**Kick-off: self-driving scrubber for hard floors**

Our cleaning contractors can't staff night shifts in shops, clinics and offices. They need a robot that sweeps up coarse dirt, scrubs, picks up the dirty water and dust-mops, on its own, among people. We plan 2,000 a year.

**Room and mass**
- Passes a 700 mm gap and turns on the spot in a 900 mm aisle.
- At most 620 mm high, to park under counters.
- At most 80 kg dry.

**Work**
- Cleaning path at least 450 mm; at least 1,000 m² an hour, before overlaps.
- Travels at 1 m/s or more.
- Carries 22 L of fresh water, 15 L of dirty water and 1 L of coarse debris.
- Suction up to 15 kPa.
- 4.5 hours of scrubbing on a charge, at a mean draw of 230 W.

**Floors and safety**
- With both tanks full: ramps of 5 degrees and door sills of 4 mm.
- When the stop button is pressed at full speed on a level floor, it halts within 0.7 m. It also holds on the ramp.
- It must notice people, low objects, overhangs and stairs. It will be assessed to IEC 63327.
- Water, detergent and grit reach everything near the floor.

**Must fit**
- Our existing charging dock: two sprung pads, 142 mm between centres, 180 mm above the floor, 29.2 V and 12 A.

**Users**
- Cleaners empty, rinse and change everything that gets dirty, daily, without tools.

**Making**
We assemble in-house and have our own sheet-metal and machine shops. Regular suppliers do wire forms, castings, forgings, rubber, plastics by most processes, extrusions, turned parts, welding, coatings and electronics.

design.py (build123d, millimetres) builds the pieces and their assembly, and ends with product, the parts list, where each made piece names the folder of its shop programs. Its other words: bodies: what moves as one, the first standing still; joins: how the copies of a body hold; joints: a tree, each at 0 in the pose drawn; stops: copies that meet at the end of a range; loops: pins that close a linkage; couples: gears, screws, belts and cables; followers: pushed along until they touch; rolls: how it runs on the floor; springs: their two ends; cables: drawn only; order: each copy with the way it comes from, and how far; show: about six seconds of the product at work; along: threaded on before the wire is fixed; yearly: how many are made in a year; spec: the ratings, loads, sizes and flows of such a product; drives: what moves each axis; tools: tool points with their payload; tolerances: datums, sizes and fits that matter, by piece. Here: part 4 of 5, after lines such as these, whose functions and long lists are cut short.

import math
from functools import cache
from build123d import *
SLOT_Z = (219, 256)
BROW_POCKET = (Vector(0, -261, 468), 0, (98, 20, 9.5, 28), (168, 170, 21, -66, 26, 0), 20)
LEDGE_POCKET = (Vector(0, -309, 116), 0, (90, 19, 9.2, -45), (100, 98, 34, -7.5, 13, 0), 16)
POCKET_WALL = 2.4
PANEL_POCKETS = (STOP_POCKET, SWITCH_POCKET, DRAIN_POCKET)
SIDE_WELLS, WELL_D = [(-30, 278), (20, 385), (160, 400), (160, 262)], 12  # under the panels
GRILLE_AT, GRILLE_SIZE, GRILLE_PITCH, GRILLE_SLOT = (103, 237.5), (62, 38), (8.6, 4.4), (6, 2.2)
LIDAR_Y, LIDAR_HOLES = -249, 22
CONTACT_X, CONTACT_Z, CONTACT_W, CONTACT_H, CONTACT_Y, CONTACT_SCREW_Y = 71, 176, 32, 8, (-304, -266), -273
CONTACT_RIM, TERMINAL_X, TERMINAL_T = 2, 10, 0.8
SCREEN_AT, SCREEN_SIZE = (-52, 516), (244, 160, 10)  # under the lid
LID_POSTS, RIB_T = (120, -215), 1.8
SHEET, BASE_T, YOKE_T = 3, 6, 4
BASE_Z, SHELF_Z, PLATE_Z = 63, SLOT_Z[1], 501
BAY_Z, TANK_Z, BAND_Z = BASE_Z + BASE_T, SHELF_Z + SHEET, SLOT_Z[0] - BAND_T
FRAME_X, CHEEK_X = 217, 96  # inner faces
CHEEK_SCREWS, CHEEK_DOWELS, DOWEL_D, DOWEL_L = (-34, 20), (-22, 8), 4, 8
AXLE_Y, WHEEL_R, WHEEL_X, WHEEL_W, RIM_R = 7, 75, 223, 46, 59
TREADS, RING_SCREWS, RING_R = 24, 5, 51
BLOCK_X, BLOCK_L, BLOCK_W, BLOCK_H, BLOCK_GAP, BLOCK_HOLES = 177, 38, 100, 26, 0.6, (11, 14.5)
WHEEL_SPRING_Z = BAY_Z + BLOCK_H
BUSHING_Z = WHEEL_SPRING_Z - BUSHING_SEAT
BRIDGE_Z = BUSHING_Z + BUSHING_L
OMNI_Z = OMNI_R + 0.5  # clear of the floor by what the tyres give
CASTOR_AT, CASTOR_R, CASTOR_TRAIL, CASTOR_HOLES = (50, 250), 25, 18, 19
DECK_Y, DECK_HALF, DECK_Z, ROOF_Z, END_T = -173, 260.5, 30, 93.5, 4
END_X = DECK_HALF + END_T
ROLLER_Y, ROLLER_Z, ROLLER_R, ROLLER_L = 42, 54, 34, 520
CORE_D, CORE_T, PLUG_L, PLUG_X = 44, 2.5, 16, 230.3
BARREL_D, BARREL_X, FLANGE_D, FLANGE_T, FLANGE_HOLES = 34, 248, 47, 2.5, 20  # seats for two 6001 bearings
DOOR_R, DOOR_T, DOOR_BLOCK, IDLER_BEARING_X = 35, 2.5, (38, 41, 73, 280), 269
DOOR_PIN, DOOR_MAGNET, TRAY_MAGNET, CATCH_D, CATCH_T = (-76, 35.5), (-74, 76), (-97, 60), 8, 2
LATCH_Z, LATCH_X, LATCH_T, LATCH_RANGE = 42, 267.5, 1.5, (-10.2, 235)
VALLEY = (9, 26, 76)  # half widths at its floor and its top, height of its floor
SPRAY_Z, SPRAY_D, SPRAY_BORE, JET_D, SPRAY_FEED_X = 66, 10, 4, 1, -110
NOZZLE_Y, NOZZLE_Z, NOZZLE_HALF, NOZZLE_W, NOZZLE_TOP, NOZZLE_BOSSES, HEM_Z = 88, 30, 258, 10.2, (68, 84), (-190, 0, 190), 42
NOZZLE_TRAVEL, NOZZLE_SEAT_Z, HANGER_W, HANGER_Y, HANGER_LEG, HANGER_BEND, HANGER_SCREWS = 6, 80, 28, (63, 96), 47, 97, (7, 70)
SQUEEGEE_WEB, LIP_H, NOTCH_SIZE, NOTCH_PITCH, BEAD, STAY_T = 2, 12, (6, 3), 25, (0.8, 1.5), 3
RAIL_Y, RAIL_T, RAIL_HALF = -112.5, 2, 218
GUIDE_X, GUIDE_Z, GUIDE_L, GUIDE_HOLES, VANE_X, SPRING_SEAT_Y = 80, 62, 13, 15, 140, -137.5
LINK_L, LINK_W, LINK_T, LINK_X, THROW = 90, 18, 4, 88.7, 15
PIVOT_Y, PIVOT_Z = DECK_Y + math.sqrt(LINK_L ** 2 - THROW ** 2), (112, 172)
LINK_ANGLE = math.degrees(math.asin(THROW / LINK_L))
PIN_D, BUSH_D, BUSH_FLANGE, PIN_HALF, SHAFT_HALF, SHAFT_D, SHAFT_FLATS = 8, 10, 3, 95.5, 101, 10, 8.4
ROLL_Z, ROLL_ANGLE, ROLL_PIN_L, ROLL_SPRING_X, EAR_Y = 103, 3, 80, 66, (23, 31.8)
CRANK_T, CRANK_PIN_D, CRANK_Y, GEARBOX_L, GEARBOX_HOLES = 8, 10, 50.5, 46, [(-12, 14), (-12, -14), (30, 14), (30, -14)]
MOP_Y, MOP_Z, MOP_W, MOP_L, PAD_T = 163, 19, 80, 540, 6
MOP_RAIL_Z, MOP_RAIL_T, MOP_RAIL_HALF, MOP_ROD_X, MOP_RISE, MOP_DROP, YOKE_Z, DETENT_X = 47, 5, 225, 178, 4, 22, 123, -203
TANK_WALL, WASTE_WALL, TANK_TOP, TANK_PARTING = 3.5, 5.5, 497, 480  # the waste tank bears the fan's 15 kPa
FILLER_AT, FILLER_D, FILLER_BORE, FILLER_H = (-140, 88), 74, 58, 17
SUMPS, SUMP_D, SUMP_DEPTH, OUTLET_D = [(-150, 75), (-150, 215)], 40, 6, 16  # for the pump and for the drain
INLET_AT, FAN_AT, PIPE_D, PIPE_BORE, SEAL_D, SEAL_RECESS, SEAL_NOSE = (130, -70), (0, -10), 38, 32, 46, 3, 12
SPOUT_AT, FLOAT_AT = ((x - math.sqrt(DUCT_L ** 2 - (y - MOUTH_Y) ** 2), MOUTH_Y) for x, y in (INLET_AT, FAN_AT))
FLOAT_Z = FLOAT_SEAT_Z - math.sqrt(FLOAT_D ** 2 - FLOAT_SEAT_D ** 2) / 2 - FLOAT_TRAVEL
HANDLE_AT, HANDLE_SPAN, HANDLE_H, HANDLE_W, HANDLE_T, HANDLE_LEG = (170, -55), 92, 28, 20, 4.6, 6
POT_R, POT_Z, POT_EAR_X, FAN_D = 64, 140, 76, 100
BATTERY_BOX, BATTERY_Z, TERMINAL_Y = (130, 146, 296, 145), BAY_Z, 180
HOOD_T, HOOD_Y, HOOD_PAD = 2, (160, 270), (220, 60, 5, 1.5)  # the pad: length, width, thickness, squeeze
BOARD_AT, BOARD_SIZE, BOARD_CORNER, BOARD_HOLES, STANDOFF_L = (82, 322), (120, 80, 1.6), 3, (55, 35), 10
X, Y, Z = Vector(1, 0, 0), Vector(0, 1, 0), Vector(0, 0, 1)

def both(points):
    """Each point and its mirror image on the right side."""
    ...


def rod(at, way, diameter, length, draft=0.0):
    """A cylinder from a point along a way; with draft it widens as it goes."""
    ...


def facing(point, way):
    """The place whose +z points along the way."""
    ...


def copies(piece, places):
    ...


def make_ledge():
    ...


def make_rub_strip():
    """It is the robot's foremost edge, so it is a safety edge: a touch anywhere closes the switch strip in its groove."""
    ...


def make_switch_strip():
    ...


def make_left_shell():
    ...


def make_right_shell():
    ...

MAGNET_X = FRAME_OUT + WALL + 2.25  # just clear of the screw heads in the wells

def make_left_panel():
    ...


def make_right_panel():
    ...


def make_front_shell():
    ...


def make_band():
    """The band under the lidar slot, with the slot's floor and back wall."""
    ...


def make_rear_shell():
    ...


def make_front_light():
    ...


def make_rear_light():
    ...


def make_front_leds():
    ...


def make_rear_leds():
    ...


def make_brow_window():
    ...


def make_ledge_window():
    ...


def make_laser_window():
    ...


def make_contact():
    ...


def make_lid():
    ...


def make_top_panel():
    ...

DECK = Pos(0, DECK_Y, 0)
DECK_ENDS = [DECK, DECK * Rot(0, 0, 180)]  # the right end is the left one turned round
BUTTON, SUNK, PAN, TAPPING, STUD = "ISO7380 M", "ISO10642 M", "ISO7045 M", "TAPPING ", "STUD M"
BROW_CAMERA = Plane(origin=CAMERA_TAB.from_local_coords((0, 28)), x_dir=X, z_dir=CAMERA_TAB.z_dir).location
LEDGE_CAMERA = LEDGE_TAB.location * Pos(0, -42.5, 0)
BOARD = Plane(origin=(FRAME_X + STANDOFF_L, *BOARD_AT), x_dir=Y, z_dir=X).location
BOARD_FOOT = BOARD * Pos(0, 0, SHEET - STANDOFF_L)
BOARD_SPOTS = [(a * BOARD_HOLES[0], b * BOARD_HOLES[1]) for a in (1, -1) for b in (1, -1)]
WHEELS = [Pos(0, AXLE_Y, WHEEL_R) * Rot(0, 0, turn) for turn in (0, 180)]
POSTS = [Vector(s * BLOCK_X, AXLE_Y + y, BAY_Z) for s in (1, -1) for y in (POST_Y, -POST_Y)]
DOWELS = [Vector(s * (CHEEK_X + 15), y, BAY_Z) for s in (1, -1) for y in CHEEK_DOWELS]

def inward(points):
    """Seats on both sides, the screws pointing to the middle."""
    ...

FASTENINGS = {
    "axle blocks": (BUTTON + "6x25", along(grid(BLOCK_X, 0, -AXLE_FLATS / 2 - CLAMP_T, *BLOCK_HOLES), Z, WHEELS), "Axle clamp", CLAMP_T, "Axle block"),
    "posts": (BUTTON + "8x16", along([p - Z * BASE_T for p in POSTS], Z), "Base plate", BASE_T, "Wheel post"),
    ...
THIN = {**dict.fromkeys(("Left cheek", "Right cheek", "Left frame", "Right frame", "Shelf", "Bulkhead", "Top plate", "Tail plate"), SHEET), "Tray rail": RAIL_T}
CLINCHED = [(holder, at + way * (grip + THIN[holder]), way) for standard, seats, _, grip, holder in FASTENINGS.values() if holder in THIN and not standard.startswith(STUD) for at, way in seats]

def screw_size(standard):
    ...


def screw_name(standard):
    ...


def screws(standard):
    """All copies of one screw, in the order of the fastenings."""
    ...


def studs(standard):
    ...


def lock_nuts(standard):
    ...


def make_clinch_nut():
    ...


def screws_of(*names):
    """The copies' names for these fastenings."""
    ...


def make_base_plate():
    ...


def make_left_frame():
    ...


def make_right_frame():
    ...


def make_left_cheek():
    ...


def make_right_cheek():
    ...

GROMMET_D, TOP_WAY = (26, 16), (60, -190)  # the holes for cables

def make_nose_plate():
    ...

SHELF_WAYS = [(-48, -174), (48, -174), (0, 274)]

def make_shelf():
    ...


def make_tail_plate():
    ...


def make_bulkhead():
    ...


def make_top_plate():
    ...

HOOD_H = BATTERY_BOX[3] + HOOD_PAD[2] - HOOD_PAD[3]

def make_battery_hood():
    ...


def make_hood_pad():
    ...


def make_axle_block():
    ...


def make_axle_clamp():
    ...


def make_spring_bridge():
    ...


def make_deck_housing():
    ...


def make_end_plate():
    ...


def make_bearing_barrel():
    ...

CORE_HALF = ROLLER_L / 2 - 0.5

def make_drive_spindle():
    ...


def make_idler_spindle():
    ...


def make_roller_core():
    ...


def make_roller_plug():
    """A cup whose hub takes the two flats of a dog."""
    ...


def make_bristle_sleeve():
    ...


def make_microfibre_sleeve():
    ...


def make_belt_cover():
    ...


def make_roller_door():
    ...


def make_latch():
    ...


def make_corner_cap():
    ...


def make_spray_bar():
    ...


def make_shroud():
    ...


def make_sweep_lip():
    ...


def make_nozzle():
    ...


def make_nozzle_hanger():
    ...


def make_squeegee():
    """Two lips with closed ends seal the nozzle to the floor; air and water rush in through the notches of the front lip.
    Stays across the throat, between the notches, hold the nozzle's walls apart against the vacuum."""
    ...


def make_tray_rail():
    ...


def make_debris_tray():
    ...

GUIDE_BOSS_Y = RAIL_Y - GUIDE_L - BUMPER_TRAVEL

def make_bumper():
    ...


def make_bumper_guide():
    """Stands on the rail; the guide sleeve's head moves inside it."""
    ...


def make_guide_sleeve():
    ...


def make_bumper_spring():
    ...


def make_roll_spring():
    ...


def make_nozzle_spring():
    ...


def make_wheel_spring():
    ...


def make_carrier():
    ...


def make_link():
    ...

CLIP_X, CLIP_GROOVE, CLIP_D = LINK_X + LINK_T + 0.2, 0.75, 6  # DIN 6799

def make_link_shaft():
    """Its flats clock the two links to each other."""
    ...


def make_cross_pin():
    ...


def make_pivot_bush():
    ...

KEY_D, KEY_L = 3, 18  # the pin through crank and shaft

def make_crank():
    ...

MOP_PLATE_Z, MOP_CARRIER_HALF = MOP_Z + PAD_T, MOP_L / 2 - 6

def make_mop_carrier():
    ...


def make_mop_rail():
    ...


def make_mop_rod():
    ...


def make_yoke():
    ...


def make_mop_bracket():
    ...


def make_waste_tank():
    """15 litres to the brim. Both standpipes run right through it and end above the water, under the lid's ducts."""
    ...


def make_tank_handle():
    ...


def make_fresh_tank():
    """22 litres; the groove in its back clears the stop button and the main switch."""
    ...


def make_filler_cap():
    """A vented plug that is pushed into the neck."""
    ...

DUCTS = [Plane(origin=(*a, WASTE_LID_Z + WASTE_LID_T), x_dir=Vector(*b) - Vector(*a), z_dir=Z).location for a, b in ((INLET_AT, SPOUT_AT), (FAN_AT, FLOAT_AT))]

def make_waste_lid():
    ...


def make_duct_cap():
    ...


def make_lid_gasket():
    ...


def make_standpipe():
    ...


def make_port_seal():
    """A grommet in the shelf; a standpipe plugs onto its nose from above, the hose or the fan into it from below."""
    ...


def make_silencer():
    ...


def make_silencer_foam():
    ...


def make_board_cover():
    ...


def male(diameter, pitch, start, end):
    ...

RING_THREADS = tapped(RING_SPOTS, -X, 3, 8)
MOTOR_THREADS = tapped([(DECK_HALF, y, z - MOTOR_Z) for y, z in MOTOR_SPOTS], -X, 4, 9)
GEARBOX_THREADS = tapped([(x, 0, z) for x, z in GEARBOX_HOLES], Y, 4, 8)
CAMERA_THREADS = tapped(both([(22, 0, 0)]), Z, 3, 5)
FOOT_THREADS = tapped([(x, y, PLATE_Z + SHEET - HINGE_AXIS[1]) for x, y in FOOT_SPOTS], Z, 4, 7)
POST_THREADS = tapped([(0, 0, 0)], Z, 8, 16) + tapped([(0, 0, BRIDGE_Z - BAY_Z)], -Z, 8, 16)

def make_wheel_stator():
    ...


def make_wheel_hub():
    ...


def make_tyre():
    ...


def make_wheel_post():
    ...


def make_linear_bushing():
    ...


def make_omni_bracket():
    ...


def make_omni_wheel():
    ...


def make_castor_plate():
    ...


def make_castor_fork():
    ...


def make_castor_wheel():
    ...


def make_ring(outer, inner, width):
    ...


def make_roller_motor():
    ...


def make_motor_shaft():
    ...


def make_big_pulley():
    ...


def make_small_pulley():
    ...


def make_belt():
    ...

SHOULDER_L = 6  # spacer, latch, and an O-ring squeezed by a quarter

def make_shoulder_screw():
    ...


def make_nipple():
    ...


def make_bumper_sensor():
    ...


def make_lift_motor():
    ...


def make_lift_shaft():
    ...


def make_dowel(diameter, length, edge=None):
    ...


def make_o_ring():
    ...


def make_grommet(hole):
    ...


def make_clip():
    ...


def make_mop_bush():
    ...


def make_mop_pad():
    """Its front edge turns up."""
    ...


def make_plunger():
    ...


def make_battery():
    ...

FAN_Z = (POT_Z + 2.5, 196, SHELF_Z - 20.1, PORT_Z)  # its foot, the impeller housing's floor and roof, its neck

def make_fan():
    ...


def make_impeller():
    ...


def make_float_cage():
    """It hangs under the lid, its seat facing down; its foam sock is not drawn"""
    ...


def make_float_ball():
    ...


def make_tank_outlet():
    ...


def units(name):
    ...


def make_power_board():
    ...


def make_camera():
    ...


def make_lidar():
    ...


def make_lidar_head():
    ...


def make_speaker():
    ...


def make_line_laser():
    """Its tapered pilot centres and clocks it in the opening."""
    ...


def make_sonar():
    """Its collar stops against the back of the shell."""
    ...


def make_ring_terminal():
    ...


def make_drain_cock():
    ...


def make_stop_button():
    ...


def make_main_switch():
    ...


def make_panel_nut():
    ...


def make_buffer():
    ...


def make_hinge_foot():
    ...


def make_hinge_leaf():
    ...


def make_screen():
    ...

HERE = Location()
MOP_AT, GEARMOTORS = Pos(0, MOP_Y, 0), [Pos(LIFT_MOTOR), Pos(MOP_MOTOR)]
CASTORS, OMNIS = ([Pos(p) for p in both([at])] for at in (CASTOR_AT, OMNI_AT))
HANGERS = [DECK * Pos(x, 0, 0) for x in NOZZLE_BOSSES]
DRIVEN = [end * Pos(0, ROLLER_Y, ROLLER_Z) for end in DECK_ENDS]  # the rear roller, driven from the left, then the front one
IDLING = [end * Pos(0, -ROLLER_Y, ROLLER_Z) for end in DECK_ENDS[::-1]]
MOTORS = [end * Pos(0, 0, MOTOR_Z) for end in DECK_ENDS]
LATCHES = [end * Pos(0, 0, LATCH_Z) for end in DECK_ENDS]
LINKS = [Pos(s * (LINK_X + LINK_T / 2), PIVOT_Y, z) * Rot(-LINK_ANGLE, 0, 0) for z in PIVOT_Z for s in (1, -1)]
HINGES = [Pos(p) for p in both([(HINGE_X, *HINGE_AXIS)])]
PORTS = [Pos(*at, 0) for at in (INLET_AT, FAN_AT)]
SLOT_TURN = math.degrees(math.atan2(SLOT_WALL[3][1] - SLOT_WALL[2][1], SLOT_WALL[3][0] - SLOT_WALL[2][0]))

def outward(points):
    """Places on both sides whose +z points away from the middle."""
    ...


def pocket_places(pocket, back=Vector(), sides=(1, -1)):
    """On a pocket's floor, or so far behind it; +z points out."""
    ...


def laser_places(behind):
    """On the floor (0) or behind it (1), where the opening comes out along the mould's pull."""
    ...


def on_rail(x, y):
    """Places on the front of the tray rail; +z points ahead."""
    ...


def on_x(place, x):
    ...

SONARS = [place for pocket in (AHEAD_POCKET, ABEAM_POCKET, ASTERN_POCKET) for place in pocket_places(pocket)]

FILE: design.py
SWITCHES = [pocket_places(pocket)[0] for pocket in PANEL_POCKETS]
CATCHES = [*(end * facing((END_X + 0.05, *DOOR_MAGNET), X) for end in DECK_ENDS), DECK * facing((RAIL_HALF - 0.05, *TRAY_MAGNET), -X)]
BUSHES = [*(facing(p, -way) for p, way in inward([(CHEEK_X, PIVOT_Y, z) for z in PIVOT_Z])), *outward([(LINK_X, DECK_Y, z + THROW) for z in PIVOT_Z]),
          *(DECK * facing((0, s * EAR_Y[1], ROLL_Z), Y * -s) for s in (1, -1))]
SLEEVES = [*(DECK * facing(p, Y) for p in both([(GUIDE_X, GUIDE_BOSS_Y, GUIDE_Z)])), *(place * Pos(0, NOZZLE_Y, ROOF_Z - NOZZLE_TRAVEL) for place in HANGERS)]

if __name__ == "__main__":
    assembly = Compound(children=[
        HERE * make_base_plate(),  # Base plate-1
        HERE * make_left_frame(),  # Left frame-1
        HERE * make_right_frame(),  # Right frame-1
        HERE * make_left_cheek(),  # Left cheek-1
        HERE * make_right_cheek(),  # Right cheek-1
        *copies(make_dowel(DOWEL_D, DOWEL_L), [Pos(p + Z * (SHEET - DOWEL_L)) for p in DOWELS]),  # Cheek dowel
        HERE * make_nose_plate(),  # Nose plate-1
        HERE * make_shelf(),  # Shelf-1
        HERE * make_tail_plate(),  # Tail plate-1
        HERE * make_bulkhead(),  # Bulkhead-1
        HERE * make_top_plate(),  # Top plate-1
        HERE * make_battery_hood(),  # Battery hood-1
        Pos(0, HOOD_Y[1] - HOOD_PAD[1] / 2 - 4, BATTERY_Z + HOOD_H - HOOD_PAD[2]) * make_hood_pad(),  # Hood pad-1
        *copies(make_grommet(GROMMET_D[0]), [Pos(*at, SHELF_Z) for at in SHELF_WAYS]),  # Big grommet
        Pos(*TOP_WAY, PLATE_Z) * make_grommet(GROMMET_D[1]),  # Small grommet-1
        HERE * make_ledge(),  # Ledge-1
        HERE * make_rub_strip(),  # Rub strip-1
        HERE * make_switch_strip(),  # Switch strip-1
        HERE * make_band(),  # Band-1
        HERE * make_front_shell(),  # Front shell-1
        HERE * make_rear_shell(),  # Rear shell-1
        HERE * make_left_shell(),  # Left shell-1
        HERE * make_right_shell(),  # Right shell-1
        HERE * make_left_panel(),  # Left panel-1
        HERE * make_right_panel(),  # Right panel-1
        HERE * make_front_light(),  # Front light-1
        HERE * make_rear_light(),  # Rear light-1
        HERE * make_front_leds(),  # Front LED tape-1
        HERE * make_rear_leds(),  # Rear LED tape-1
        HERE * make_lid(),  # Lid-1
        HERE * make_top_panel(),  # Top panel-1
        pocket_places(BROW_POCKET)[0] * make_brow_window(),  # Brow window-1
        pocket_places(LEDGE_POCKET)[0] * make_ledge_window(),  # Ledge window-1
        *copies(make_laser_window(), laser_places(0)),  # Laser window
        *copies(make_line_laser(), laser_places(1)),  # Line laser
        *copies(make_sonar(), SONARS),  # Sonar
        *copies(make_camera(), [BROW_CAMERA, LEDGE_CAMERA]),  # Camera
        Pos(0, LIDAR_Y, SLOT_Z[0]) * make_lidar(),  # Lidar-1
        Pos(0, LIDAR_Y, SLOT_Z[0]) * make_lidar_head(),  # Lidar head-1
        *copies(make_speaker(), [Pos(s * (GRILLE_AT[0] - 6), -164, SLOT_Z[0]) * Rot(0, 0, s * SLOT_TURN) for s in (1, -1)]),  # Speaker
        *copies(make_contact(), [Pos(p) for p in both([(CONTACT_X, CONTACT_SCREW_Y, CONTACT_Z)])]),  # Contact
        *copies(make_ring_terminal(), [Pos(s * (CONTACT_X - TERMINAL_X), CONTACT_SCREW_Y, CONTACT_Z) * Rot(0, 0, 90 - 90 * s) for s in (1, -1)]),  # Ring terminal
        SWITCHES[0] * make_stop_button(),  # Stop button-1
        SWITCHES[1] * make_main_switch(),  # Main switch-1
        SWITCHES[2] * make_drain_cock(),  # Drain cock-1
        *copies(make_panel_nut(), [place * Pos(0, 0, -POCKET_WALL - 4) for place in SWITCHES]),  # Panel nut
        *copies(rod((0, 0, 0), Z, 6, 3), outward([(MAGNET_X, *spot) for spot in SIDE_WELLS])),  # Magnet
        *copies(make_buffer(), [facing(p, -Z) for p in both([(*LID_POSTS, PLATE_Z + SHEET)])]),  # Buffer
        *copies(make_hinge_foot(), HINGES),  # Hinge foot
        *copies(make_hinge_leaf(), HINGES),  # Hinge leaf
        Pos(0, *SCREEN_AT) * make_screen(),  # Screen-1
        *copies(make_axle_block(), [Pos(p) for p in both([(BLOCK_X, AXLE_Y, BAY_Z)])]),  # Axle block
        *copies(make_axle_clamp(), [Pos(p) for p in both([(BLOCK_X, AXLE_Y, BAY_Z)])]),  # Axle clamp
        *copies(make_wheel_post(), [Pos(p) for p in POSTS]),  # Wheel post
        *copies(make_linear_bushing(), [Pos(p.X, p.Y, BUSHING_Z) for p in POSTS]),  # Linear bushing
        *copies(make_wheel_spring(), [Pos(p.X, p.Y, WHEEL_SPRING_Z) for p in POSTS]),  # Wheel spring
        *copies(make_spring_bridge(), [Pos(p) for p in both([(BLOCK_X, AXLE_Y, BRIDGE_Z)])]),  # Spring bridge
        *copies(make_wheel_stator(), WHEELS),  # Wheel stator
        *copies(make_wheel_hub(), WHEELS),  # Wheel hub
        *copies(make_tyre(), WHEELS),  # Tyre
        *copies(make_castor_plate(), CASTORS),  # Castor plate
        *copies(make_castor_fork(), CASTORS),  # Castor fork
        *copies(make_castor_wheel(), [place * Pos(0, CASTOR_TRAIL, CASTOR_R) for place in CASTORS]),  # Castor wheel
        *copies(make_omni_bracket(), OMNIS),  # Omni bracket
        *copies(make_omni_wheel(), [place * Pos(0, 0, OMNI_Z) for place in OMNIS]),  # Omni wheel

        DECK * make_deck_housing(),  # Deck housing-1
        *copies(make_end_plate(), DECK_ENDS),  # End plate
        *copies(make_belt_cover(), DECK_ENDS),  # Belt cover
        *copies(make_roller_door(), DECK_ENDS),  # Roller door
        DECK * make_corner_cap(),  # Corner cap-1
        *copies(make_latch(), [place * Pos(LATCH_X, 0, 0) for place in LATCHES]),  # Latch
        *copies(make_shoulder_screw(), [on_x(place, END_X) for place in LATCHES]),  # Shoulder screw
        *copies(make_ring(8, 5.2, LATCH_X - END_X), [on_x(place, END_X) for place in LATCHES]),  # Spacer
        *copies(make_o_ring(), [on_x(place, (LATCH_X + LATCH_T + END_X + SHOULDER_L) / 2) for place in LATCHES]),  # O-ring
        *copies(make_dowel(CATCH_D, CATCH_T, 0.2), CATCHES),  # Catch magnet
        *copies(make_roller_motor(), MOTORS),  # Roller motor
        *copies(make_motor_shaft(), MOTORS),  # Motor shaft
        *copies(make_small_pulley(), MOTORS),  # Small pulley
        *copies(make_big_pulley(), DRIVEN),  # Big pulley
        *copies(make_belt(), DECK_ENDS),  # Belt
        *copies(make_bearing_barrel(), DRIVEN),  # Bearing barrel
        *copies(make_ring(28, 17.7, 8), [on_x(place, BARREL_X + x) for place in DRIVEN for x in (2, 10)]),  # Spindle bearing
        *copies(make_ring(17.1, 12, 8), [on_x(place, BARREL_X + x) for place in DRIVEN for x in (2, 10)]),  # Spindle race
        *copies(make_ring(19, 12.1, 6), [on_x(place, IDLER_BEARING_X) for place in IDLING]),  # Door bearing
        *copies(make_ring(11.5, 8, 6), [on_x(place, IDLER_BEARING_X) for place in IDLING]),  # Door race
        *copies(make_drive_spindle(), DRIVEN),  # Drive spindle
        *copies(make_idler_spindle(), IDLING),  # Idler spindle
        *copies(make_roller_core(), DRIVEN),  # Roller core
        *copies(make_roller_plug(), [place * Pos(x, 0, 0) for pair in zip(DRIVEN, IDLING) for place, x in zip(pair, (PLUG_X, CORE_HALF - PLUG_L))]),  # Roller plug
        DRIVEN[0] * make_microfibre_sleeve(),  # Microfibre sleeve-1
        DRIVEN[1] * make_bristle_sleeve(),  # Bristle sleeve-1
        DECK * Pos(0, 0, SPRAY_Z) * make_spray_bar(),  # Spray bar-1
        DECK * Pos(SPRAY_FEED_X, 0, SPRAY_Z + SPRAY_D / 2) * make_nipple(),  # Hose nipple-1
        DECK * make_nozzle(),  # Nozzle-1
        DECK * Pos(0, NOZZLE_Y, NOZZLE_Z) * make_squeegee(),  # Squeegee-1
        *copies(make_nozzle_hanger(), HANGERS),  # Nozzle hanger
        *copies(make_nozzle_spring(), [place * Pos(0, NOZZLE_Y, NOZZLE_SEAT_Z) for place in HANGERS]),  # Nozzle spring
        DECK * make_shroud(),  # Shroud-1
        DECK * make_sweep_lip(),  # Sweep lip-1
        HERE * make_tray_rail(),  # Tray rail-1
        DECK * make_debris_tray(),  # Debris tray-1
        DECK * make_bumper(),  # Bumper-1
        *copies(make_bumper_guide(), on_rail(GUIDE_X, RAIL_Y)),  # Bumper guide
        *copies(make_guide_sleeve(), SLEEVES),  # Guide sleeve
        *copies(make_bumper_spring(), on_rail(GUIDE_X, RAIL_Y - GUIDE_L)),  # Bumper spring
        *copies(make_bumper_sensor(), on_rail(VANE_X, RAIL_Y)),  # Bumper sensor
        *copies(make_roll_spring(), [DECK * Pos(p) for p in both([(ROLL_SPRING_X, 0, VALLEY[2])])]),  # Roll spring
        DECK * make_carrier(),  # Carrier-1
        DECK * facing((0, -ROLL_PIN_L / 2, ROLL_Z), Y) * make_dowel(PIN_D, ROLL_PIN_L),  # Roll pin-1
        *copies(make_cross_pin(), [DECK * Pos(0, 0, z + THROW) for z in PIVOT_Z]),  # Cross pin
        *copies(make_clip(), [Plane(origin=p, x_dir=-Z, z_dir=-way).location for p, way in inward([(CLIP_X + 0.02, DECK_Y, z + THROW) for z in PIVOT_Z])]),  # E-clip
        *copies(make_link(), LINKS),  # Link
        *copies(make_link_shaft(), [Pos(0, PIVOT_Y, z) * Rot(-LINK_ANGLE, 0, 0) for z in PIVOT_Z]),  # Link shaft
        *copies(make_pivot_bush(), BUSHES),  # Pivot bush
        *copies(make_lift_motor(), GEARMOTORS),  # Lift motor
        *copies(make_lift_shaft(), GEARMOTORS),  # Lift shaft
        *copies(make_crank(), [place * Pos(0, CRANK_Y, 0) for place in GEARMOTORS]),  # Crank
        *copies(make_dowel(KEY_D, KEY_L), [place * facing((-KEY_L / 2, CRANK_Y + CRANK_T / 2, 0), X) for place in GEARMOTORS]),  # Key pin
        GEARMOTORS[0] * facing((0, CRANK_Y, THROW), Y) * make_dowel(CRANK_PIN_D, 45),  # Deck crank pin-1
        GEARMOTORS[1] * facing((0, CRANK_Y, THROW), Y) * make_dowel(CRANK_PIN_D, 26),  # Mop crank pin-1
        HERE * make_mop_bracket(),  # Mop bracket-1
        HERE * make_yoke(),  # Yoke-1
        *copies(make_mop_rod(), [Pos(p) for p in both([(MOP_ROD_X, MOP_Y, 0)])]),  # Mop rod
        *copies(make_mop_bush(), [Pos(p) for p in both([(MOP_ROD_X, MOP_Y, 0)])]),  # Mop bush
        MOP_AT * make_mop_rail(),  # Mop rail-1
        MOP_AT * make_mop_carrier(),  # Mop carrier-1
        MOP_AT * make_mop_pad(),  # Mop pad-1
        Pos(DETENT_X, MOP_Y, 0) * make_plunger(),  # Ball plunger-1
        HERE * make_waste_tank(),  # Waste tank-1
        HERE * make_waste_lid(),  # Waste lid-1
        *copies(make_duct_cap(), DUCTS),  # Duct cap
        *copies(make_tank_handle(), [Pos(p) for p in both([(*HANDLE_AT, TANK_TOP)])]),  # Tank handle
        HERE * make_lid_gasket(),  # Lid gasket-1
        HERE * make_fresh_tank(),  # Fresh tank-1
        Pos(*FILLER_AT, TANK_TOP + FILLER_H) * make_filler_cap(),  # Filler cap-1
        *copies(make_tank_outlet(), [Pos(*at, TANK_Z - SUMP_DEPTH) for at in SUMPS]),  # Tank outlet
        *copies(make_standpipe(), PORTS),  # Standpipe
        *copies(make_port_seal(), [place * Pos(0, 0, SHELF_Z) for place in PORTS]),  # Port seal
        Pos(*FLOAT_AT, 0) * make_float_cage(),  # Float cage-1
        Pos(*FLOAT_AT, FLOAT_Z) * make_float_ball(),  # Float ball-1
        PORTS[1] * make_fan(),  # Fan-1
        PORTS[1] * make_impeller(),  # Impeller-1
        Pos(*FAN_AT, POT_Z) * make_silencer(),  # Silencer-1
        Pos(*FAN_AT, FAN_Z[0]) * make_silencer_foam(),  # Silencer foam-1
        HERE * make_battery(),  # Battery-1
        *units("Pump"),  # Pump
        *units("Valve"),  # Valve
        *units("Ozone cell"),  # Ozone cell
        *units("Contactor"),  # Contactor
        *units("Drive fuse"),  # Drive fuse
        *units("Waste level switch"),  # Waste level switch
        *units("Fresh level switch"),  # Fresh level switch
        *units("Wheel driver"),  # Wheel driver
        *units("Brush driver"),  # Brush driver
        *units("Computer"),  # Computer
        BOARD * make_power_board(),  # Power board-1
        BOARD_FOOT * make_board_cover(),  # Board cover-1
        *copies(make_ring(4.2, 3, STANDOFF_L), [BOARD * Pos(*spot, -STANDOFF_L) for spot in BOARD_SPOTS]),  # Standoff
        *screws(BUTTON + "3x6"),  # Button screw M3x6
        *screws(BUTTON + "4x8"),  # Button screw M4x8
        *screws(BUTTON + "4x10"),  # Button screw M4x10
        *screws(BUTTON + "4x16"),  # Button screw M4x16
        *screws(BUTTON + "5x8"),  # Button screw M5x8
        *screws(BUTTON + "5x12"),  # Button screw M5x12
        *screws(BUTTON + "6x25"),  # Button screw M6x25
        *screws(BUTTON + "8x16"),  # Button screw M8x16
        *screws(SUNK + "3x6"),  # Sunk screw M3x6
        *screws(SUNK + "3x10"),  # Sunk screw M3x10
        *screws(SUNK + "5x12"),  # Sunk screw M5x12
        *screws(PAN + "3x6"),  # Pan screw M3x6
        *screws(TAPPING + "2.9x9.5"),  # Tapping screw 2.9x9.5
        *screws(TAPPING + "2.9x16"),  # Tapping screw 2.9x16
        *screws(TAPPING + "3.9x13"),  # Tapping screw 3.9x13
        *screws(TAPPING + "3.9x19"),  # Tapping screw 3.9x19
        *screws(TAPPING + "3.9x38"),  # Tapping screw 3.9x38
        *studs(STUD + "3x10"),  # Stud M3x10
        *studs(STUD + "4x12"),  # Stud M4x12
        *lock_nuts(STUD + "3x10"),  # Lock nut M3
        *lock_nuts(STUD + "4x12"),  # Lock nut M4
        *copies(make_clinch_nut(), [facing(at, way) for _, at, way in CLINCHED]),  # Clinch nut
    ])


# ---------------------------------------------------------------- the product
BLACK, SNOW, GLOW, PAINT = "#2b2b2d plastic", "#f1f1f1 plastic", "#45e4f7 plastic", "black paint"
STEEL, STAINLESS, FREE_STAINLESS, SHEET_ALU, BAR_ALU = "mild steel S235", "stainless steel 304", "stainless steel 303", "aluminium 5052-H32", "aluminium 6063-T6"
MADE = {
    ("ABS", SNOW): ["Ledge", "Left shell", "Right shell", "Left panel", "Right panel", "Lid", "Top panel"],
    ("ABS", BLACK): ["Band", "Front shell", "Rear shell", "Bumper", "Debris tray", "Nozzle", "Corner cap", "Roller core", "Roller plug", "Silencer", "Board cover"],
    ("PC", GLOW): ["Front light", "Rear light"],
    ("acrylic", "#1c1c1e plastic"): ["Brow window", "Ledge window", "Laser window"],
    ("PA6-GF30", BLACK): ["Belt cover", "Roller door"],
    ("acetal (POM)", BLACK): ["Bumper guide", "Pivot bush"],
    ("ABS", "grey plastic"): ["Waste lid", "Duct cap"],
    ("HDPE", "light grey plastic"): ["Waste tank", "Fresh tank", "Standpipe", "Tank handle"],
    ("rubber EPDM", SNOW): ["Rub strip"],
    ("rubber EPDM", "black rubber"): ["Port seal", "Squeegee", "Sweep lip", "Filler cap"],
    ("foam", "dark grey foam"): ["Lid gasket", "Silencer foam", "Hood pad"],
    ("aluminium A380", PAINT): ["Deck housing"],
    (STEEL, PAINT): ["Base plate", "Left frame", "Right frame", "Left cheek", "Right cheek", "Nose plate", "Tail plate", "Battery hood", "Yoke", "Mop bracket"],
    (STEEL, "zinc steel"): ["Carrier", "Link", "Crank", "Axle clamp", "Spring bridge", "Nozzle hanger"],
    (SHEET_ALU, PAINT): ["Shelf", "Bulkhead", "Top plate"],
    (BAR_ALU, "black anodised aluminium"): ["Mop rail", "Mop carrier", "Shroud"],
    (BAR_ALU, "aluminium"): ["Axle block"],
    ("aluminium 6061-T6", "aluminium"): ["Bearing barrel"],
    ("stainless steel 430", PAINT): ["End plate", "Tray rail"],  # magnetic, for the catches
    (STAINLESS, "stainless steel"): ["Latch", "Spray bar", "Bumper spring", "Roll spring", "Nozzle spring", "Wheel spring"],
    (FREE_STAINLESS, "stainless steel"): ["Drive spindle", "Idler spindle", "Link shaft", "Cross pin", "Mop rod", "Guide sleeve"],
    ("brass C360", "chrome"): ["Contact"],
    ("FR4", "green plastic"): ["Power board"],
}
HUB_MOTOR = "brushless hub motor 24 V 150 W, 150 mm, with polyurethane tyre, spring-applied brake of 5 N m, sealed bearings, Hall sensors and encoder"
CASTOR = "swivel castor 50 mm, 60 kg, stainless, with sealed races"
OMNI = "omni wheel 50 mm on a fixed bracket, 40 kg, stainless, with polyurethane rollers"
FLOAT = "float shut-off 46 mm, cage with foam sock and hollow ball of 38 mm"
ROLLER_MOTOR = "brushless motor 24 V 80 W, 42 mm, 2250 rpm, with Hall sensors"
GEARMOTOR = "self-locking worm gear motor 24 V 10 W, 10 rpm, with an absolute encoder on its output shaft"
FAN = "suction fan with brushless motor 24 V 200 W, 15 kPa"
LIDAR = "rotating lidar 5 V 2 W, 10 Hz, 25 m"  # it turns its head by a motor of its own, which is not among the drives
TORQUE_HINGE = "torque hinge 3.5 N m with a stop at 80 degrees"
# name: what is bought, material, finish, grams, threads
BOUGHT = {
    "Wheel stator": (HUB_MOTOR, "steel", "steel", 1500), "Wheel hub": (HUB_MOTOR, "aluminium", PAINT, 1300, RING_THREADS), "Tyre": (HUB_MOTOR, "polyurethane", "black rubber", 350),
    "Castor plate": (CASTOR, "stainless steel", "stainless steel", 80), "Castor fork": (CASTOR, "stainless steel", "stainless steel", 70), "Castor wheel": (CASTOR, "nylon", BLACK, 45),
    "Omni bracket": (OMNI, "stainless steel", "stainless steel", 120), "Omni wheel": (OMNI, "nylon", BLACK, 60),
    "Wheel post": ("hardened linear shaft 16 x 78, stainless, tapped M8 at both ends", "stainless steel", "stainless steel", 110, POST_THREADS),
    "Linear bushing": ("sealed linear ball bushing LM16LUU, 16 x 28 x 70", "stainless steel", "stainless steel", 145),
    "Roller motor": (ROLLER_MOTOR, "steel", PAINT, 640, MOTOR_THREADS), "Motor shaft": (ROLLER_MOTOR, "steel", "steel", 10),
    "Big pulley": ("HTD 3M pulley without flanges, 42 teeth, bore 10", "aluminium", "aluminium", 25), "Small pulley": ("HTD 3M pulley, 14 teeth, D-bore 6", "aluminium", "aluminium", 3),
    "Belt": ("toothed belt HTD 210-3M-6", "rubber", "black rubber", 3),
    "Microfibre sleeve": ("microfibre roller sleeve 68 x 520", "felt", "dark grey felt", 180),
    "Bristle sleeve": ("tufted nylon brush sleeve 68 x 520", "nylon", BLACK, 210),
    "Shoulder screw": ("shoulder screw 5 x 6 x M4, stainless, with locking patch", "stainless steel", "stainless steel", 2, male(4, 0.7, (0, 0, 0), (0, 0, -END_T))),
    "Spacer": ("nylon spacer 5.2 x 8 x 3", "nylon", BLACK, 0.1),
    "Big grommet": ("rubber grommet 22 x 26 for 3 mm sheet", "rubber EPDM", "black rubber", 1.5), "Small grommet": ("rubber grommet 12 x 16 for 3 mm sheet", "rubber EPDM", "black rubber", 1),
    "Hose nipple": ("weld-on hose nipple for 6 mm hose, stainless 304, with 4 mm spigot", "stainless steel", "stainless steel", 3),
    "Bumper sensor": ("slotted light barrier 5 V, sealed", "plastic", BLACK, 3),
    "Lift motor": (GEARMOTOR, "steel", "zinc steel", 400, GEARBOX_THREADS), "Lift shaft": (GEARMOTOR, "steel", "steel", 14),
    "Mop bush": ("flanged polymer sleeve bearing 10 x 14 x 20", "acetal", "grey plastic", 3),
    "Mop pad": ("microfibre dust pad 540 x 80 on a self-adhesive hook strip", "felt", "#59595b felt", 70),
    "Ball plunger": ("spring ball plunger M5, stainless, with locking patch", "stainless steel", "stainless steel", 2, male(5, 0.8, (0, 0, MOP_RAIL_Z), (0, 0, MOP_PLATE_Z + 4))),
    "Fan": (FAN, "plastic", BLACK, 780), "Impeller": (FAN, "aluminium", "aluminium", 120),
    "Float cage": (FLOAT, "PP", "grey plastic", 30), "Float ball": (FLOAT, "PP", SNOW, 8),
    "Drain cock": ("panel drain cock 22 mm, for 6 mm hose", "PP", BLACK, 15, male(22, 1, (0, 0, 0), (0, 0, -18))),
    "Waste level switch": ("capacitive level switch 5 V, sealed, sensing through a tank's wall, 11 mm high", "plastic", BLACK, 8),
    "Fresh level switch": ("capacitive level switch 5 V, sealed, sensing through a tank's wall, 6 mm high", "plastic", BLACK, 6),
    "Switch strip": ("self-adhesive ribbon switch 6 x 1.2, 5 V, with 8k2 end resistor", "rubber", "black rubber", 8),
    "Ring terminal": ("crimp ring terminal M4 for 2.5 mm2, tinned", "copper", "zinc steel", 1),
    "Tank outlet": ("push-in tank outlet with strainer, 16 mm, for 6 mm hose", "rubber EPDM", "black rubber", 6),
    "Battery": ("LiFePO4 battery 25.6 V 42 Ah with 80 A protection board, fuse and thermistor", "plastic", BLACK, 10500),
    "Pump": ("diaphragm pump 24 V 10 W, 0.6 L/min", "plastic", BLACK, 260), "Valve": ("solenoid valve 24 V 3 W, normally shut", "plastic", BLACK, 90),
    "Ozone cell": ("electrolytic ozone cell 12 V 5 W", "plastic", "grey plastic", 110), "Contactor": ("DC contactor 100 A with mirror contact, coil 24 V 2 W", "plastic", BLACK, 190),
    "Drive fuse": ("MIDI fuse 60 A 32 V in a covered holder with M5 studs", "plastic", BLACK, 45),
    "Wheel driver": ("dual brushless servo driver 24 V, 2 x 15 A, CAN, sealed", "aluminium", "aluminium", 320),
    "Brush driver": ("motor driver 24 V, 2 x 8 A brushless, 2 x 2 A brushed and a 10 A fan output, CAN, sealed", "aluminium", "aluminium", 320),
    "Computer": ("navigation computer 24 V 25 W with IMU, Wi-Fi, 4G, CAN and amplifier", "aluminium", PAINT, 750),
    "Camera": ("depth camera 5 V 2 W, USB", "aluminium", PAINT, 70, CAMERA_THREADS),
    "Lidar": (LIDAR, "plastic", "#161617 plastic", 110), "Lidar head": (LIDAR, "plastic", "#161617 plastic", 40),
    "Line laser": ("line laser sensor 5 V 0.5 W", "plastic", BLACK, 10), "Sonar": ("ultrasonic sensor 5 V, 40 kHz, 14 mm, sealed", "plastic", BLACK, 5),
    "Speaker": ("boxed speaker 8 ohm 5 W", "plastic", BLACK, 45), "Screen": ("touch screen 10.1 inch, 12 V 5 W", "glass", "#101012 plastic", 480),
    "Front LED tape": ("RGB LED tape 5 mm, 12 V 4 W, self-adhesive", "plastic", SNOW, 8), "Rear LED tape": ("RGB LED tape 5 mm, 12 V 4 W, self-adhesive", "plastic", SNOW, 8),
    "Stop button": ("latching stop button 22 mm, 2 NC, 24 V 3 A", "plastic", "red plastic", 45, male(22, 1, (0, 0, 0), (0, 0, -42))),
    "Main switch": ("battery switch 22 mm, 32 V 100 A", "plastic", BLACK, 50, male(22, 1, (0, 0, 0), (0, 0, -42))),
    "Panel nut": ("panel nut M22 x 1", "nylon", BLACK, 2, [{"male": False, "d": 22, "pitch": 1, "from": [0, 0, 0], "to": [0, 0, 4]}]),
    "Hinge foot": (TORQUE_HINGE, "zinc", "zinc steel", 45, FOOT_THREADS), "Hinge leaf": (TORQUE_HINGE, "zinc", "zinc steel", 18),
}
# The ball bearings are the stainless kind with two rubber seals, and the spray bar's end screws carry thread sealant; their names don't say so
STANDARD = {"Spindle bearing": "BEARING 6001", "Spindle race": "BEARING 6001", "Door bearing": "BEARING 698", "Door race": "BEARING 698", "O-ring": "ORING 5x2",
            "Roll pin": "ISO2338 8x80", "Cheek dowel": "ISO2338 4x8", "Deck crank pin": "ISO2338 10x45", "Mop crank pin": "ISO2338 10x26", "Key pin": "ISO2338 3x18", "E-clip": "DIN6799 6",
            "Clinch nut": "CLINCH M4", "Lock nut M3": "ISO10511 M3", "Lock nut M4": "ISO10511 M4",
            "Magnet": "MAGNET 6x3", "Catch magnet": "MAGNET 8x2", "Buffer": "FOOT 10x3", "Standoff": "STANDOFF M3x10", **{screw_name(size): size for size, *_ in FASTENINGS.values()}}


def n(name, *numbers):
    """Names of copies."""
    return [f"{name}-{k}" for k in numbers or (1,)]


def first(*names):
    return [name + "-1" for name in names]


def pairs(ones, others, how):
    """Joins, copy with copy, or all with one."""
    return [[a, b, how] for a, b in zip(ones, others if len(others) > 1 else others * len(ones))]


def hinge(name, on, at, axis, **more):
    return {"name": name, "type": "hinge", "on": on, "moves": name, "at": list(Vector(at)), "axis": list(axis), **more}


def slide(name, on, at, axis, travel, **more):
    return {**hinge(name, on, at, axis, **more), "type": "slide", "range": travel}


def put(names, way=None, travel=60):
    names = [names] if isinstance(names, str) else names
    return [{"put": names, **({"from": list(way), "travel": travel} if way else {})}]


def by_way(rows):
    """A step for each direction and travel among the rows (copy, way from which it comes, travel)."""
    steps = {}
    for copy, way, travel in rows:
        steps.setdefault((tuple(round(v, 4) + 0.0 for v in way), travel), []).append(copy)
    return [{"put": found, "from": list(way), "travel": travel} for (way, travel), found in steps.items()]


def nut_on(copy):
    """The lock nut on a stud; a screw stands for itself."""
    return "Lock nut " + copy.split(" ")[1].split("x")[0] + "-" + copy.split("-")[1] if copy.startswith("Stud") else copy


def screwed(*names, side=0):
    """The steps for these fastenings' screws or nuts; side picks the left or the right ones."""
    return by_way((nut_on(copy), -way, screw_size(FASTENINGS[name][0])[1] + 4) for name in names for copy, (at, way) in zip(screws_of(name), FASTENINGS[name][1]) if at.X * side >= 0)


def inserts_in(piece):
    """A sheet's clinch nuts and studs, and the way from which each is pressed in."""
    nuts = [(f"Clinch nut-{k}", way, 5) for k, (holder, _, way) in enumerate(CLINCHED, 1) if holder == piece]
    return nuts + [(copy, way, 14) for name, (standard, seats, _, _, holder) in FASTENINGS.items() if holder == piece and standard.startswith(STUD) for copy, (_, way) in zip(screws_of(name), seats)]


def clinched(piece):
    return put(n(piece)) + by_way(inserts_in(piece))


def group(name, *steps, way, travel=120):
    """Built on a bench, then put in as one."""
    return [{"group": name, "steps": sum(steps, [])}, *put("@" + name, way, travel)]


def behind(place):
    return place.position - (place * Pos(Z)).position


def fitted(k, window, sensor, place):
    """A window from the front of its pocket and the sensor from behind."""
    return put(n(window, k), -behind(place), 40) + put(n(sensor, k), behind(place), 20)


def sonars(*numbers):
    return sum((put(n("Sonar", k), behind(SONARS[k - 1]), 20) for k in numbers), [])


def lasers(*numbers):
    return sum((fitted(k, "Laser window", "Line laser", laser_places(0)[k - 1]) for k in numbers), [])


def wheel_steps(k, side):
    posts = (2 * k - 1, 2 * k)
    return [*group(f"wheel {k}", put(n("Wheel stator", k) + n("Wheel hub", k) + n("Tyre", k)), screwed("wheel rings", side=side),
                   group(f"block {k}", put(n("Axle block", k)), put(n("Linear bushing", *posts), Z, 25), way=Z, travel=20), put(n("Axle clamp", k), -Z, 20), screwed("axle blocks", side=side), way=Z, travel=160),
            *put(n("Wheel spring", *posts), Z), *put(n("Spring bridge", k), Z)]


def end_steps(k, side):
    out = X * side
    bearings = [put(n("Spindle bearing", j) + n("Spindle race", j), -out, 30) for j in (2 * k, 2 * k - 1)]
    return group(f"deck end {k}", put(n("End plate", k)),
                 group(f"barrel {k}", put(n("Bearing barrel", k)), *bearings, put(n("Drive spindle", k), -out), way=out), screwed("barrels", side=side),
                 put(n("Roller motor", k) + n("Motor shaft", k), -out), screwed("roller motors", side=side), put(n("Big pulley", k) + n("Small pulley", k), out, 20),
                 [{"put": n("Belt", k), "in_place": "wound"}], way=out)


def roller_steps(k, side, sleeve):
    """The roller goes in through the far end; that end's door and latch follow. The door's bearing is pressed onto its spindle on the bench, by its inner ring, and then glued into the door."""
    out, end = X * -side, 3 - k
    return [*group(f"roller {k}", put(n("Roller core", k)), put(n("Roller plug", 2 * k - 1), -out), put(n("Roller plug", 2 * k), out), put(n(sleeve), out, 530), way=out, travel=540),
            *group(f"door {end}", put(n("Roller door", end)), put(n("Catch magnet", end), -out, 10),
                   group(f"idler {k}", put(n("Idler spindle", k)), put(n("Door bearing", k) + n("Door race", k), out, 20), way=-out, travel=30), way=out),
            *sum((put(n(name, end), out, 20) for name in ("Spacer", "Latch", "O-ring", "Shoulder screw")), [])]


def crank_steps(k, pin):
    return [*put(n("Lift motor", k) + n("Lift shaft", k), Y), *group(f"crank {k}", put(n("Crank", k)), put(n(pin), Y), way=Y, travel=20), *put(n("Key pin", k), -X, 22)]


def link_steps(k):
    return group(f"links {k}", put(n("Link shaft", k)), *(group(f"link {j}", put(n("Link", j)), put(n("Pivot bush", 4 + j), X * -s, 15), way=X * s, travel=20) for j, s in ((2 * k - 1, 1), (2 * k, -1))), way=-X, travel=30)


def cover_steps(k, side, hand):
    out = X * side
    return [*put(n(hand + " shell"), out, 150), *screwed(hand.lower() + " shell"),
            *group(hand.lower() + " panel", put(n(hand + " panel")), put(n("Magnet", *range(k, 9, 2)), -out, 10), lasers(2 + k), way=out)]


NOZZLE_STEPS = [*group("nozzle", put(n("Nozzle")), put(n("Squeegee"), -Z), put(n("Nozzle spring", 1, 2, 3), Z, 20), way=Y), *put(n("Nozzle hanger", 1, 2, 3), Z), *screwed("hangers"),
                *put(n("Guide sleeve", 3, 4, 5), Z, 15), *screwed("nozzle")]
BUMPER_STEPS = group("bumper", clinched("Tray rail"), put(n("Bumper sensor", 1, 2), -Y), screwed("bumper sensors"), put(n("Bumper guide", 1, 2), -Y), screwed("guides"), put(n("Guide sleeve", 1, 2), Y),
                     put(n("Bumper spring", 1, 2), -Y), put(n("Bumper"), -Y), screwed("bumper"), way=-Y)
DECK_STEPS = group("deck", put(n("Deck housing")), group("spray bar", put(n("Spray bar")), put(n("Hose nipple"), Z), way=-Z),
                   group("shroud", put(n("Shroud")), put(n("Sweep lip"), -Z, 10), way=-Z), NOZZLE_STEPS, end_steps(1, 1), end_steps(2, -1), BUMPER_STEPS, screwed("tray rail"),
                   put(n("Corner cap"), X), screwed("deck front", "deck ends", "spray bar", "shroud"), put(n("Belt cover", 1), X), put(n("Belt cover", 2), -X), screwed("belt covers", "cover ears"),
                   group("tray", put(n("Debris tray")), put(n("Catch magnet", 3), X, 10), way=-X, travel=500),
                   roller_steps(1, 1, "Microfibre sleeve"), roller_steps(2, -1, "Bristle sleeve"), put(n("Roll spring", 1, 2), Z),
                   put(n("Pivot bush", 9), Y, 10), put(n("Pivot bush", 10), -Y, 10), put(n("Carrier"), Z), put(n("Roll pin"), -Y, 90), way=-Z, travel=200)
ORDER = sum([
    put(n("Base plate")), put(n("Mop bush", 1, 2), Z), put(n("Wheel post", 1, 2, 3, 4), Z), screwed("posts"), wheel_steps(1, 1), wheel_steps(2, -1), screwed("bridges"),
    *(put(n("Castor plate", k) + n("Castor fork", k) + n("Castor wheel", k), -Z) + put(n("Omni bracket", k) + n("Omni wheel", k), -Z) for k in (1, 2)), screwed("castors", "front wheels"),
    group("left cheek", clinched("Left cheek"), put(n("Pivot bush", 1, 3), -X, 15), way=Z), link_steps(1), link_steps(2),
    group("right cheek", clinched("Right cheek"), put(n("Pivot bush", 2, 4), X, 15), way=-X, travel=20), put(n("Cheek dowel", 1, 2, 3, 4), Z, 12), screwed("left cheek", "right cheek"),
    DECK_STEPS, put(n("Cross pin", 1, 2), X, 200), put(n("E-clip", 1, 2), Z, 14), put(n("E-clip", 3, 4), Z, 14),
    group("nose", put(n("Nose plate")), put(n("Camera", 2), -behind(LEDGE_CAMERA), 30), screwed("ledge camera"), crank_steps(1, "Deck crank pin"), screwed("lift motor"), way=-Y), screwed("nose left", "nose right"),
    put(n("Mop rod", 1, 2), Z), put(n("Mop rail"), -Z), screwed("mop rail"),
    group("mop drive", put(n("Mop bracket")), crank_steps(2, "Mop crank pin"), screwed("mop motor"), way=Z), screwed("mop bracket"), put(n("Yoke"), Z), screwed("yoke"),
    group("mop", put(n("Mop carrier")), put(n("Mop pad"), -Z), way=-X, travel=520), put(n("Ball plunger"), Z, 60),
    put(first("Pump", "Valve", "Ozone cell", "Drive fuse") + n("Contactor", 1, 2), Z), screwed("Pump", "Valve", "Ozone cell", "Drive fuse", "Contactor"), put(n("Battery"), Z),
    group("hood", put(n("Battery hood")), put(n("Hood pad"), -Z, 160), way=Z, travel=180), screwed("hood"),
    group("left frame", clinched("Left frame"), put(n("Standoff", 1, 2, 3, 4), -X, 15), way=Z), group("right frame", clinched("Right frame"), way=Z), screwed("left frame", "right frame"),
    group("band", put(n("Band")), put(n("Lidar") + n("Lidar head"), Z), screwed("lidar"), put(n("Contact", 1, 2), -Y), screwed("contacts"),
          put(n("Ring terminal", 1, 2), -Z, 40), screwed("terminals"), put(n("Speaker", 1, 2), Z), way=Z, travel=380),
    screwed("band left", "band right"),
    group("ledge", put(n("Ledge")), put(n("Switch strip"), -Y, 220), put(n("Rub strip"), -Y, 220), put(n("Ledge window"), -Y), lasers(1, 2), way=-Y, travel=220),
    put(screws_of("ledge middle"), Y, 220), [{"put": screws_of("ledge left", "ledge right"), "path": [[0, 170, 0], [0, 0, 400]]}],
    group("shelf", clinched("Shelf"), put(n("Big grommet", 1, 2, 3), Z, 10), put(n("Port seal", 1, 2), Z), put(n("Fan") + n("Impeller"), -Z), group("silencer", put(n("Silencer")), put(n("Silencer foam"), Z, 120), way=-Z), screwed("silencer"),
          group("bulkhead", clinched("Bulkhead"), put(n("Camera"), -behind(BROW_CAMERA)), screwed("brow camera"), way=Z), screwed("bulkhead"), put(n("Computer"), Y), screwed("Computer"), way=Z, travel=380),
    screwed("shelf left", "shelf right"), put(first("Waste level switch", "Fresh level switch"), -X), screwed("Waste level switch", "Fresh level switch"),
    group("tail", clinched("Tail plate"), way=Y), screwed("tail foot", "tail head"),
    put(first("Wheel driver", "Power board"), X), put(n("Brush driver"), -X), screwed("Wheel driver", "Brush driver", "board"), put(n("Board cover"), X), screwed("board cover"),
    group("front", put(n("Front shell")), put(n("Front LED tape"), -Y, 120), put(n("Front light"), -Y, 120), put(n("Brow window"), -Y), sonars(1, 2, 3, 4), way=-Y, travel=360), screwed("front low", "front high"),
    group("fresh tank", put(n("Fresh tank")), put(n("Tank outlet", 1, 2), -Z), put(n("Filler cap"), Z), way=Z, travel=280),
    group("waste tank", put(n("Waste tank")), put(n("Standpipe", 1, 2), Z, 240), put(n("Tank handle", 1, 2), Z),
          group("waste lid", put(n("Waste lid")), put(n("Duct cap", 1, 2), Z), put(n("Lid gasket"), -Z), put(n("Float cage") + n("Float ball"), -Z), way=Z), way=Z, travel=280),
    group("top", clinched("Top plate"), put(n("Small grommet"), Z, 10), put(n("Buffer", 1, 2), Z), put(n("Top panel"), Z), screwed("top panel"),
          group("lid", put(n("Lid")), put(n("Screen"), -Z), screwed("screen"), *(put(n("Hinge foot", k) + n("Hinge leaf", k), -Z) for k in (1, 2)), screwed("hinge leaves"), way=Z), screwed("hinge feet"), way=Z),
    screwed("top left", "top right"),
    group("rear", put(n("Rear shell")), put(n("Rear LED tape"), Y, 120), put(n("Rear light"), Y, 120), sonars(5, 6), lasers(5), put(first("Stop button", "Main switch", "Drain cock"), Y), put(n("Panel nut", 1, 2, 3), -Y), way=Y, travel=280),
    screwed("rear low", "rear high"), cover_steps(1, 1, "Left"), cover_steps(2, -1, "Right"),
], [])

def roller_body(k, sleeve):
    return [*n("Roller core", k), *n("Roller plug", 2 * k - 1, 2 * k), *n(sleeve), *n("Drive spindle", k), *n("Idler spindle", k), *n("Big pulley", k), *n("Spindle race", 2 * k - 1, 2 * k), *n("Door race", k)]


SIDES = ((1, "left"), (2, "right"))
ROLLERS = ((1, "rear roller", "Microfibre sleeve"), (2, "front roller", "Bristle sleeve"))
RING_SCREWS_OF, CLAMP_SCREWS_OF = screws_of("wheel rings"), screws_of("axle blocks")
BODIES = {
    "frame": n("Base plate"),
    **{f"{hand} axle": n("Wheel stator", k) + n("Axle block", k) + n("Axle clamp", k) + n("Linear bushing", 2 * k - 1, 2 * k) + CLAMP_SCREWS_OF[4 * k - 4:4 * k] for k, hand in SIDES},
    **{f"{hand} wheel": n("Wheel hub", k) + n("Tyre", k) + RING_SCREWS_OF[(k - 1) * RING_SCREWS:k * RING_SCREWS] for k, hand in SIDES},
    **{f"{hand} castor": n("Castor fork", k) for k, hand in SIDES},
    **{f"{hand} castor wheel": n("Castor wheel", k) for k, hand in SIDES},
    **{f"{hand} front wheel": n("Omni wheel", k) for k, hand in SIDES},
    "lower links": n("Link shaft") + n("Link", 1, 2) + n("Pivot bush", 5, 6),
    "deck lift": n("Link shaft", 2) + n("Link", 3, 4) + n("Pivot bush", 7, 8),
    "carrier": first("Carrier", "Roll pin") + n("Cross pin", 1, 2) + n("E-clip", 1, 2, 3, 4),
    "deck": [*first("Deck housing", "Corner cap", "Spray bar", "Hose nipple", "Shroud", "Sweep lip", "Tray rail"), *n("Spindle bearing", 1, 2, 3, 4),
             *n("Pivot bush", 9, 10), *n("Nozzle hanger", 1, 2, 3), *n("Nozzle spring", 1, 2, 3),
             *(copy for name in ("End plate", "Belt cover", "Roller door", "Shoulder screw", "Spacer", "O-ring", "Catch magnet", "Roller motor", "Belt", "Bearing barrel", "Door bearing",
                                 "Bumper guide", "Bumper sensor", "Bumper spring", "Roll spring") for copy in n(name, 1, 2)),
             *screws_of("deck front", "deck ends", "spray bar", "barrels", "roller motors", "belt covers", "cover ears", "shroud", "hangers", "tray rail"),
             *(copy for copy, *_ in inserts_in("Tray rail")), *map(nut_on, screws_of("guides", "bumper sensors"))],
    **{name: roller_body(k, sleeve) for k, name, sleeve in ROLLERS},
    **{name + " motor": n("Motor shaft", k) + n("Small pulley", k) for k, name, _ in ROLLERS},
    "tray": n("Debris tray") + n("Catch magnet", 3),
    "nozzle": first("Nozzle", "Squeegee") + n("Guide sleeve", 3, 4, 5) + screws_of("nozzle"),
    **{f"{hand} latch": n("Latch", k) for k, hand in SIDES},
    "bumper": n("Bumper") + n("Guide sleeve", 1, 2) + screws_of("bumper"),
    "deck crank": first("Lift shaft", "Crank", "Key pin", "Deck crank pin"),
    "mop lift": n("Lift shaft", 2) + n("Crank", 2) + n("Key pin", 2) + n("Mop crank pin"),
    "mop": first("Yoke", "Mop rail", "Mop carrier", "Mop pad", "Ball plunger") + n("Mop rod", 1, 2) + screws_of("mop rail", "yoke"),
    "lidar": n("Lidar head"),
    "fan": n("Impeller"),
    "float": n("Float ball"),
    "lid": first("Lid", "Screen") + n("Hinge leaf", 1, 2) + screws_of("screen", "hinge leaves"),
}
JOINS = [
    *pairs(first("Rub strip", "Switch strip", "Ledge window") + n("Laser window", 1, 2) + n("Line laser", 1, 2), n("Ledge"), "glue"),
    *pairs(first("Front light", "Front LED tape", "Brow window"), n("Front shell"), "glue"), *pairs(n("Sonar", 1, 2, 3, 4), n("Front shell"), "glue"),
    *pairs(first("Rear light", "Rear LED tape") + n("Laser window", 5) + n("Line laser", 5), n("Rear shell"), "glue"), *pairs(n("Sonar", 5, 6), n("Rear shell"), "glue"),
    *(join for k, hand in SIDES for join in pairs(n("Laser window", 2 + k) + n("Line laser", 2 + k) + n("Magnet", *range(k, 9, 2)), n(hand.title() + " panel"), "glue")),
    *(join for k, hand in SIDES for join in pairs(n("Magnet", *range(k, 9, 2)), screws_of(hand + " shell"), "magnet")),
    *pairs(n("Speaker", 1, 2), n("Band"), "glue"), *pairs(n("Buffer", 1, 2), n("Top plate"), "glue"), *pairs(n("Standoff", 1, 2, 3, 4), n("Left frame"), "press"),
    *pairs(n("Spindle bearing", 1, 2, 3, 4), n("Bearing barrel", 1, 1, 2, 2), "press"), *pairs(n("Spindle race", 1, 2, 3, 4), n("Drive spindle", 1, 1, 2, 2), "press"),
    *pairs(n("Door bearing", 1, 2), n("Roller door", 2, 1), "glue"), *pairs(n("Door race", 1, 2), n("Idler spindle", 1, 2), "press"),
    *pairs(n("Big pulley", 1, 2), n("Drive spindle", 1, 2), "press"), *pairs(n("Small pulley", 1, 2), n("Motor shaft", 1, 2), "glue"),
    *pairs(n("Roller plug", 1, 2, 3, 4) + first("Microfibre sleeve", "Bristle sleeve"), n("Roller core", 1, 1, 2, 2, 1, 2), "glue"),
    ["Hose nipple-1", "Spray bar-1", "weld"], ["Sweep lip-1", "Shroud-1", "glue"], ["Squeegee-1", "Nozzle-1", "snap"], ["Roll pin-1", "Carrier-1", "press"],
    *pairs(n("Catch magnet", 1, 2, 3), n("Roller door", 1, 2) + n("Debris tray"), "glue"), *pairs(n("Catch magnet", 1, 2), n("End plate", 1, 2), "magnet"),
    *([copy, piece + "-1", "press"] for piece in THIN for copy, *_ in inserts_in(piece)), *pairs(n("Key pin", 1, 2), n("Crank", 1, 2), "press"),
    *pairs(n("Big grommet", 1, 2, 3), n("Shelf"), "press"), ["Small grommet-1", "Top plate-1", "press"], ["Hood pad-1", "Battery hood-1", "glue"],
    *pairs(n("Link", 1, 2, 3, 4), n("Link shaft", 1, 1, 2, 2), "press"),
    *pairs(n("Pivot bush", *range(1, 11)), first("Left cheek", "Right cheek") * 2 + n("Link", 1, 2, 3, 4) + n("Deck housing") * 2, "press"),
    *pairs(first("Deck crank pin", "Mop crank pin"), n("Crank", 1, 2), "press"),
    *pairs(n("Mop bush", 1, 2) + n("Cheek dowel", 1, 2, 3, 4), n("Base plate"), "press"), *pairs(n("Linear bushing", 1, 2, 3, 4), n("Axle block", 1, 1, 2, 2), "press"),
    *pairs(n("Duct cap", 1, 2), n("Waste lid"), "weld"),
    ["Mop pad-1", "Mop carrier-1", "glue"],  # only the hook strip is glued; the pad peels off it for washing
    *pairs(n("Standpipe", 1, 2) + n("Tank handle", 1, 2), n("Waste tank"), "weld"), *pairs(n("Standpipe", 1, 2), n("Port seal", 1, 2), "press"), *pairs(n("Port seal", 1, 2), n("Shelf"), "press"),
    ["Silencer foam-1", "Silencer-1", "glue"], ["Float cage-1", "Waste lid-1", "snap"], ["Fan-1", "Port seal-2", "press"], ["Lid gasket-1", "Waste lid-1", "glue"], ["Lid gasket-1", "Waste tank-1", "rests"],
    *pairs(n("Filler cap") + n("Tank outlet", 1, 2), n("Fresh tank"), "press"), ["Fresh tank-1", "Shelf-1", "rests"],
]
DECK_DOWN, MOP_DOWN = 12.7, 105  # angles of the links and of the mop's crank at which the rollers and the pad meet a level floor
NOZZLE_DOWN = ROLLER_Z - ROLLER_R - (NOZZLE_Z - LIP_H)  # the floor lifts the nozzle by so much
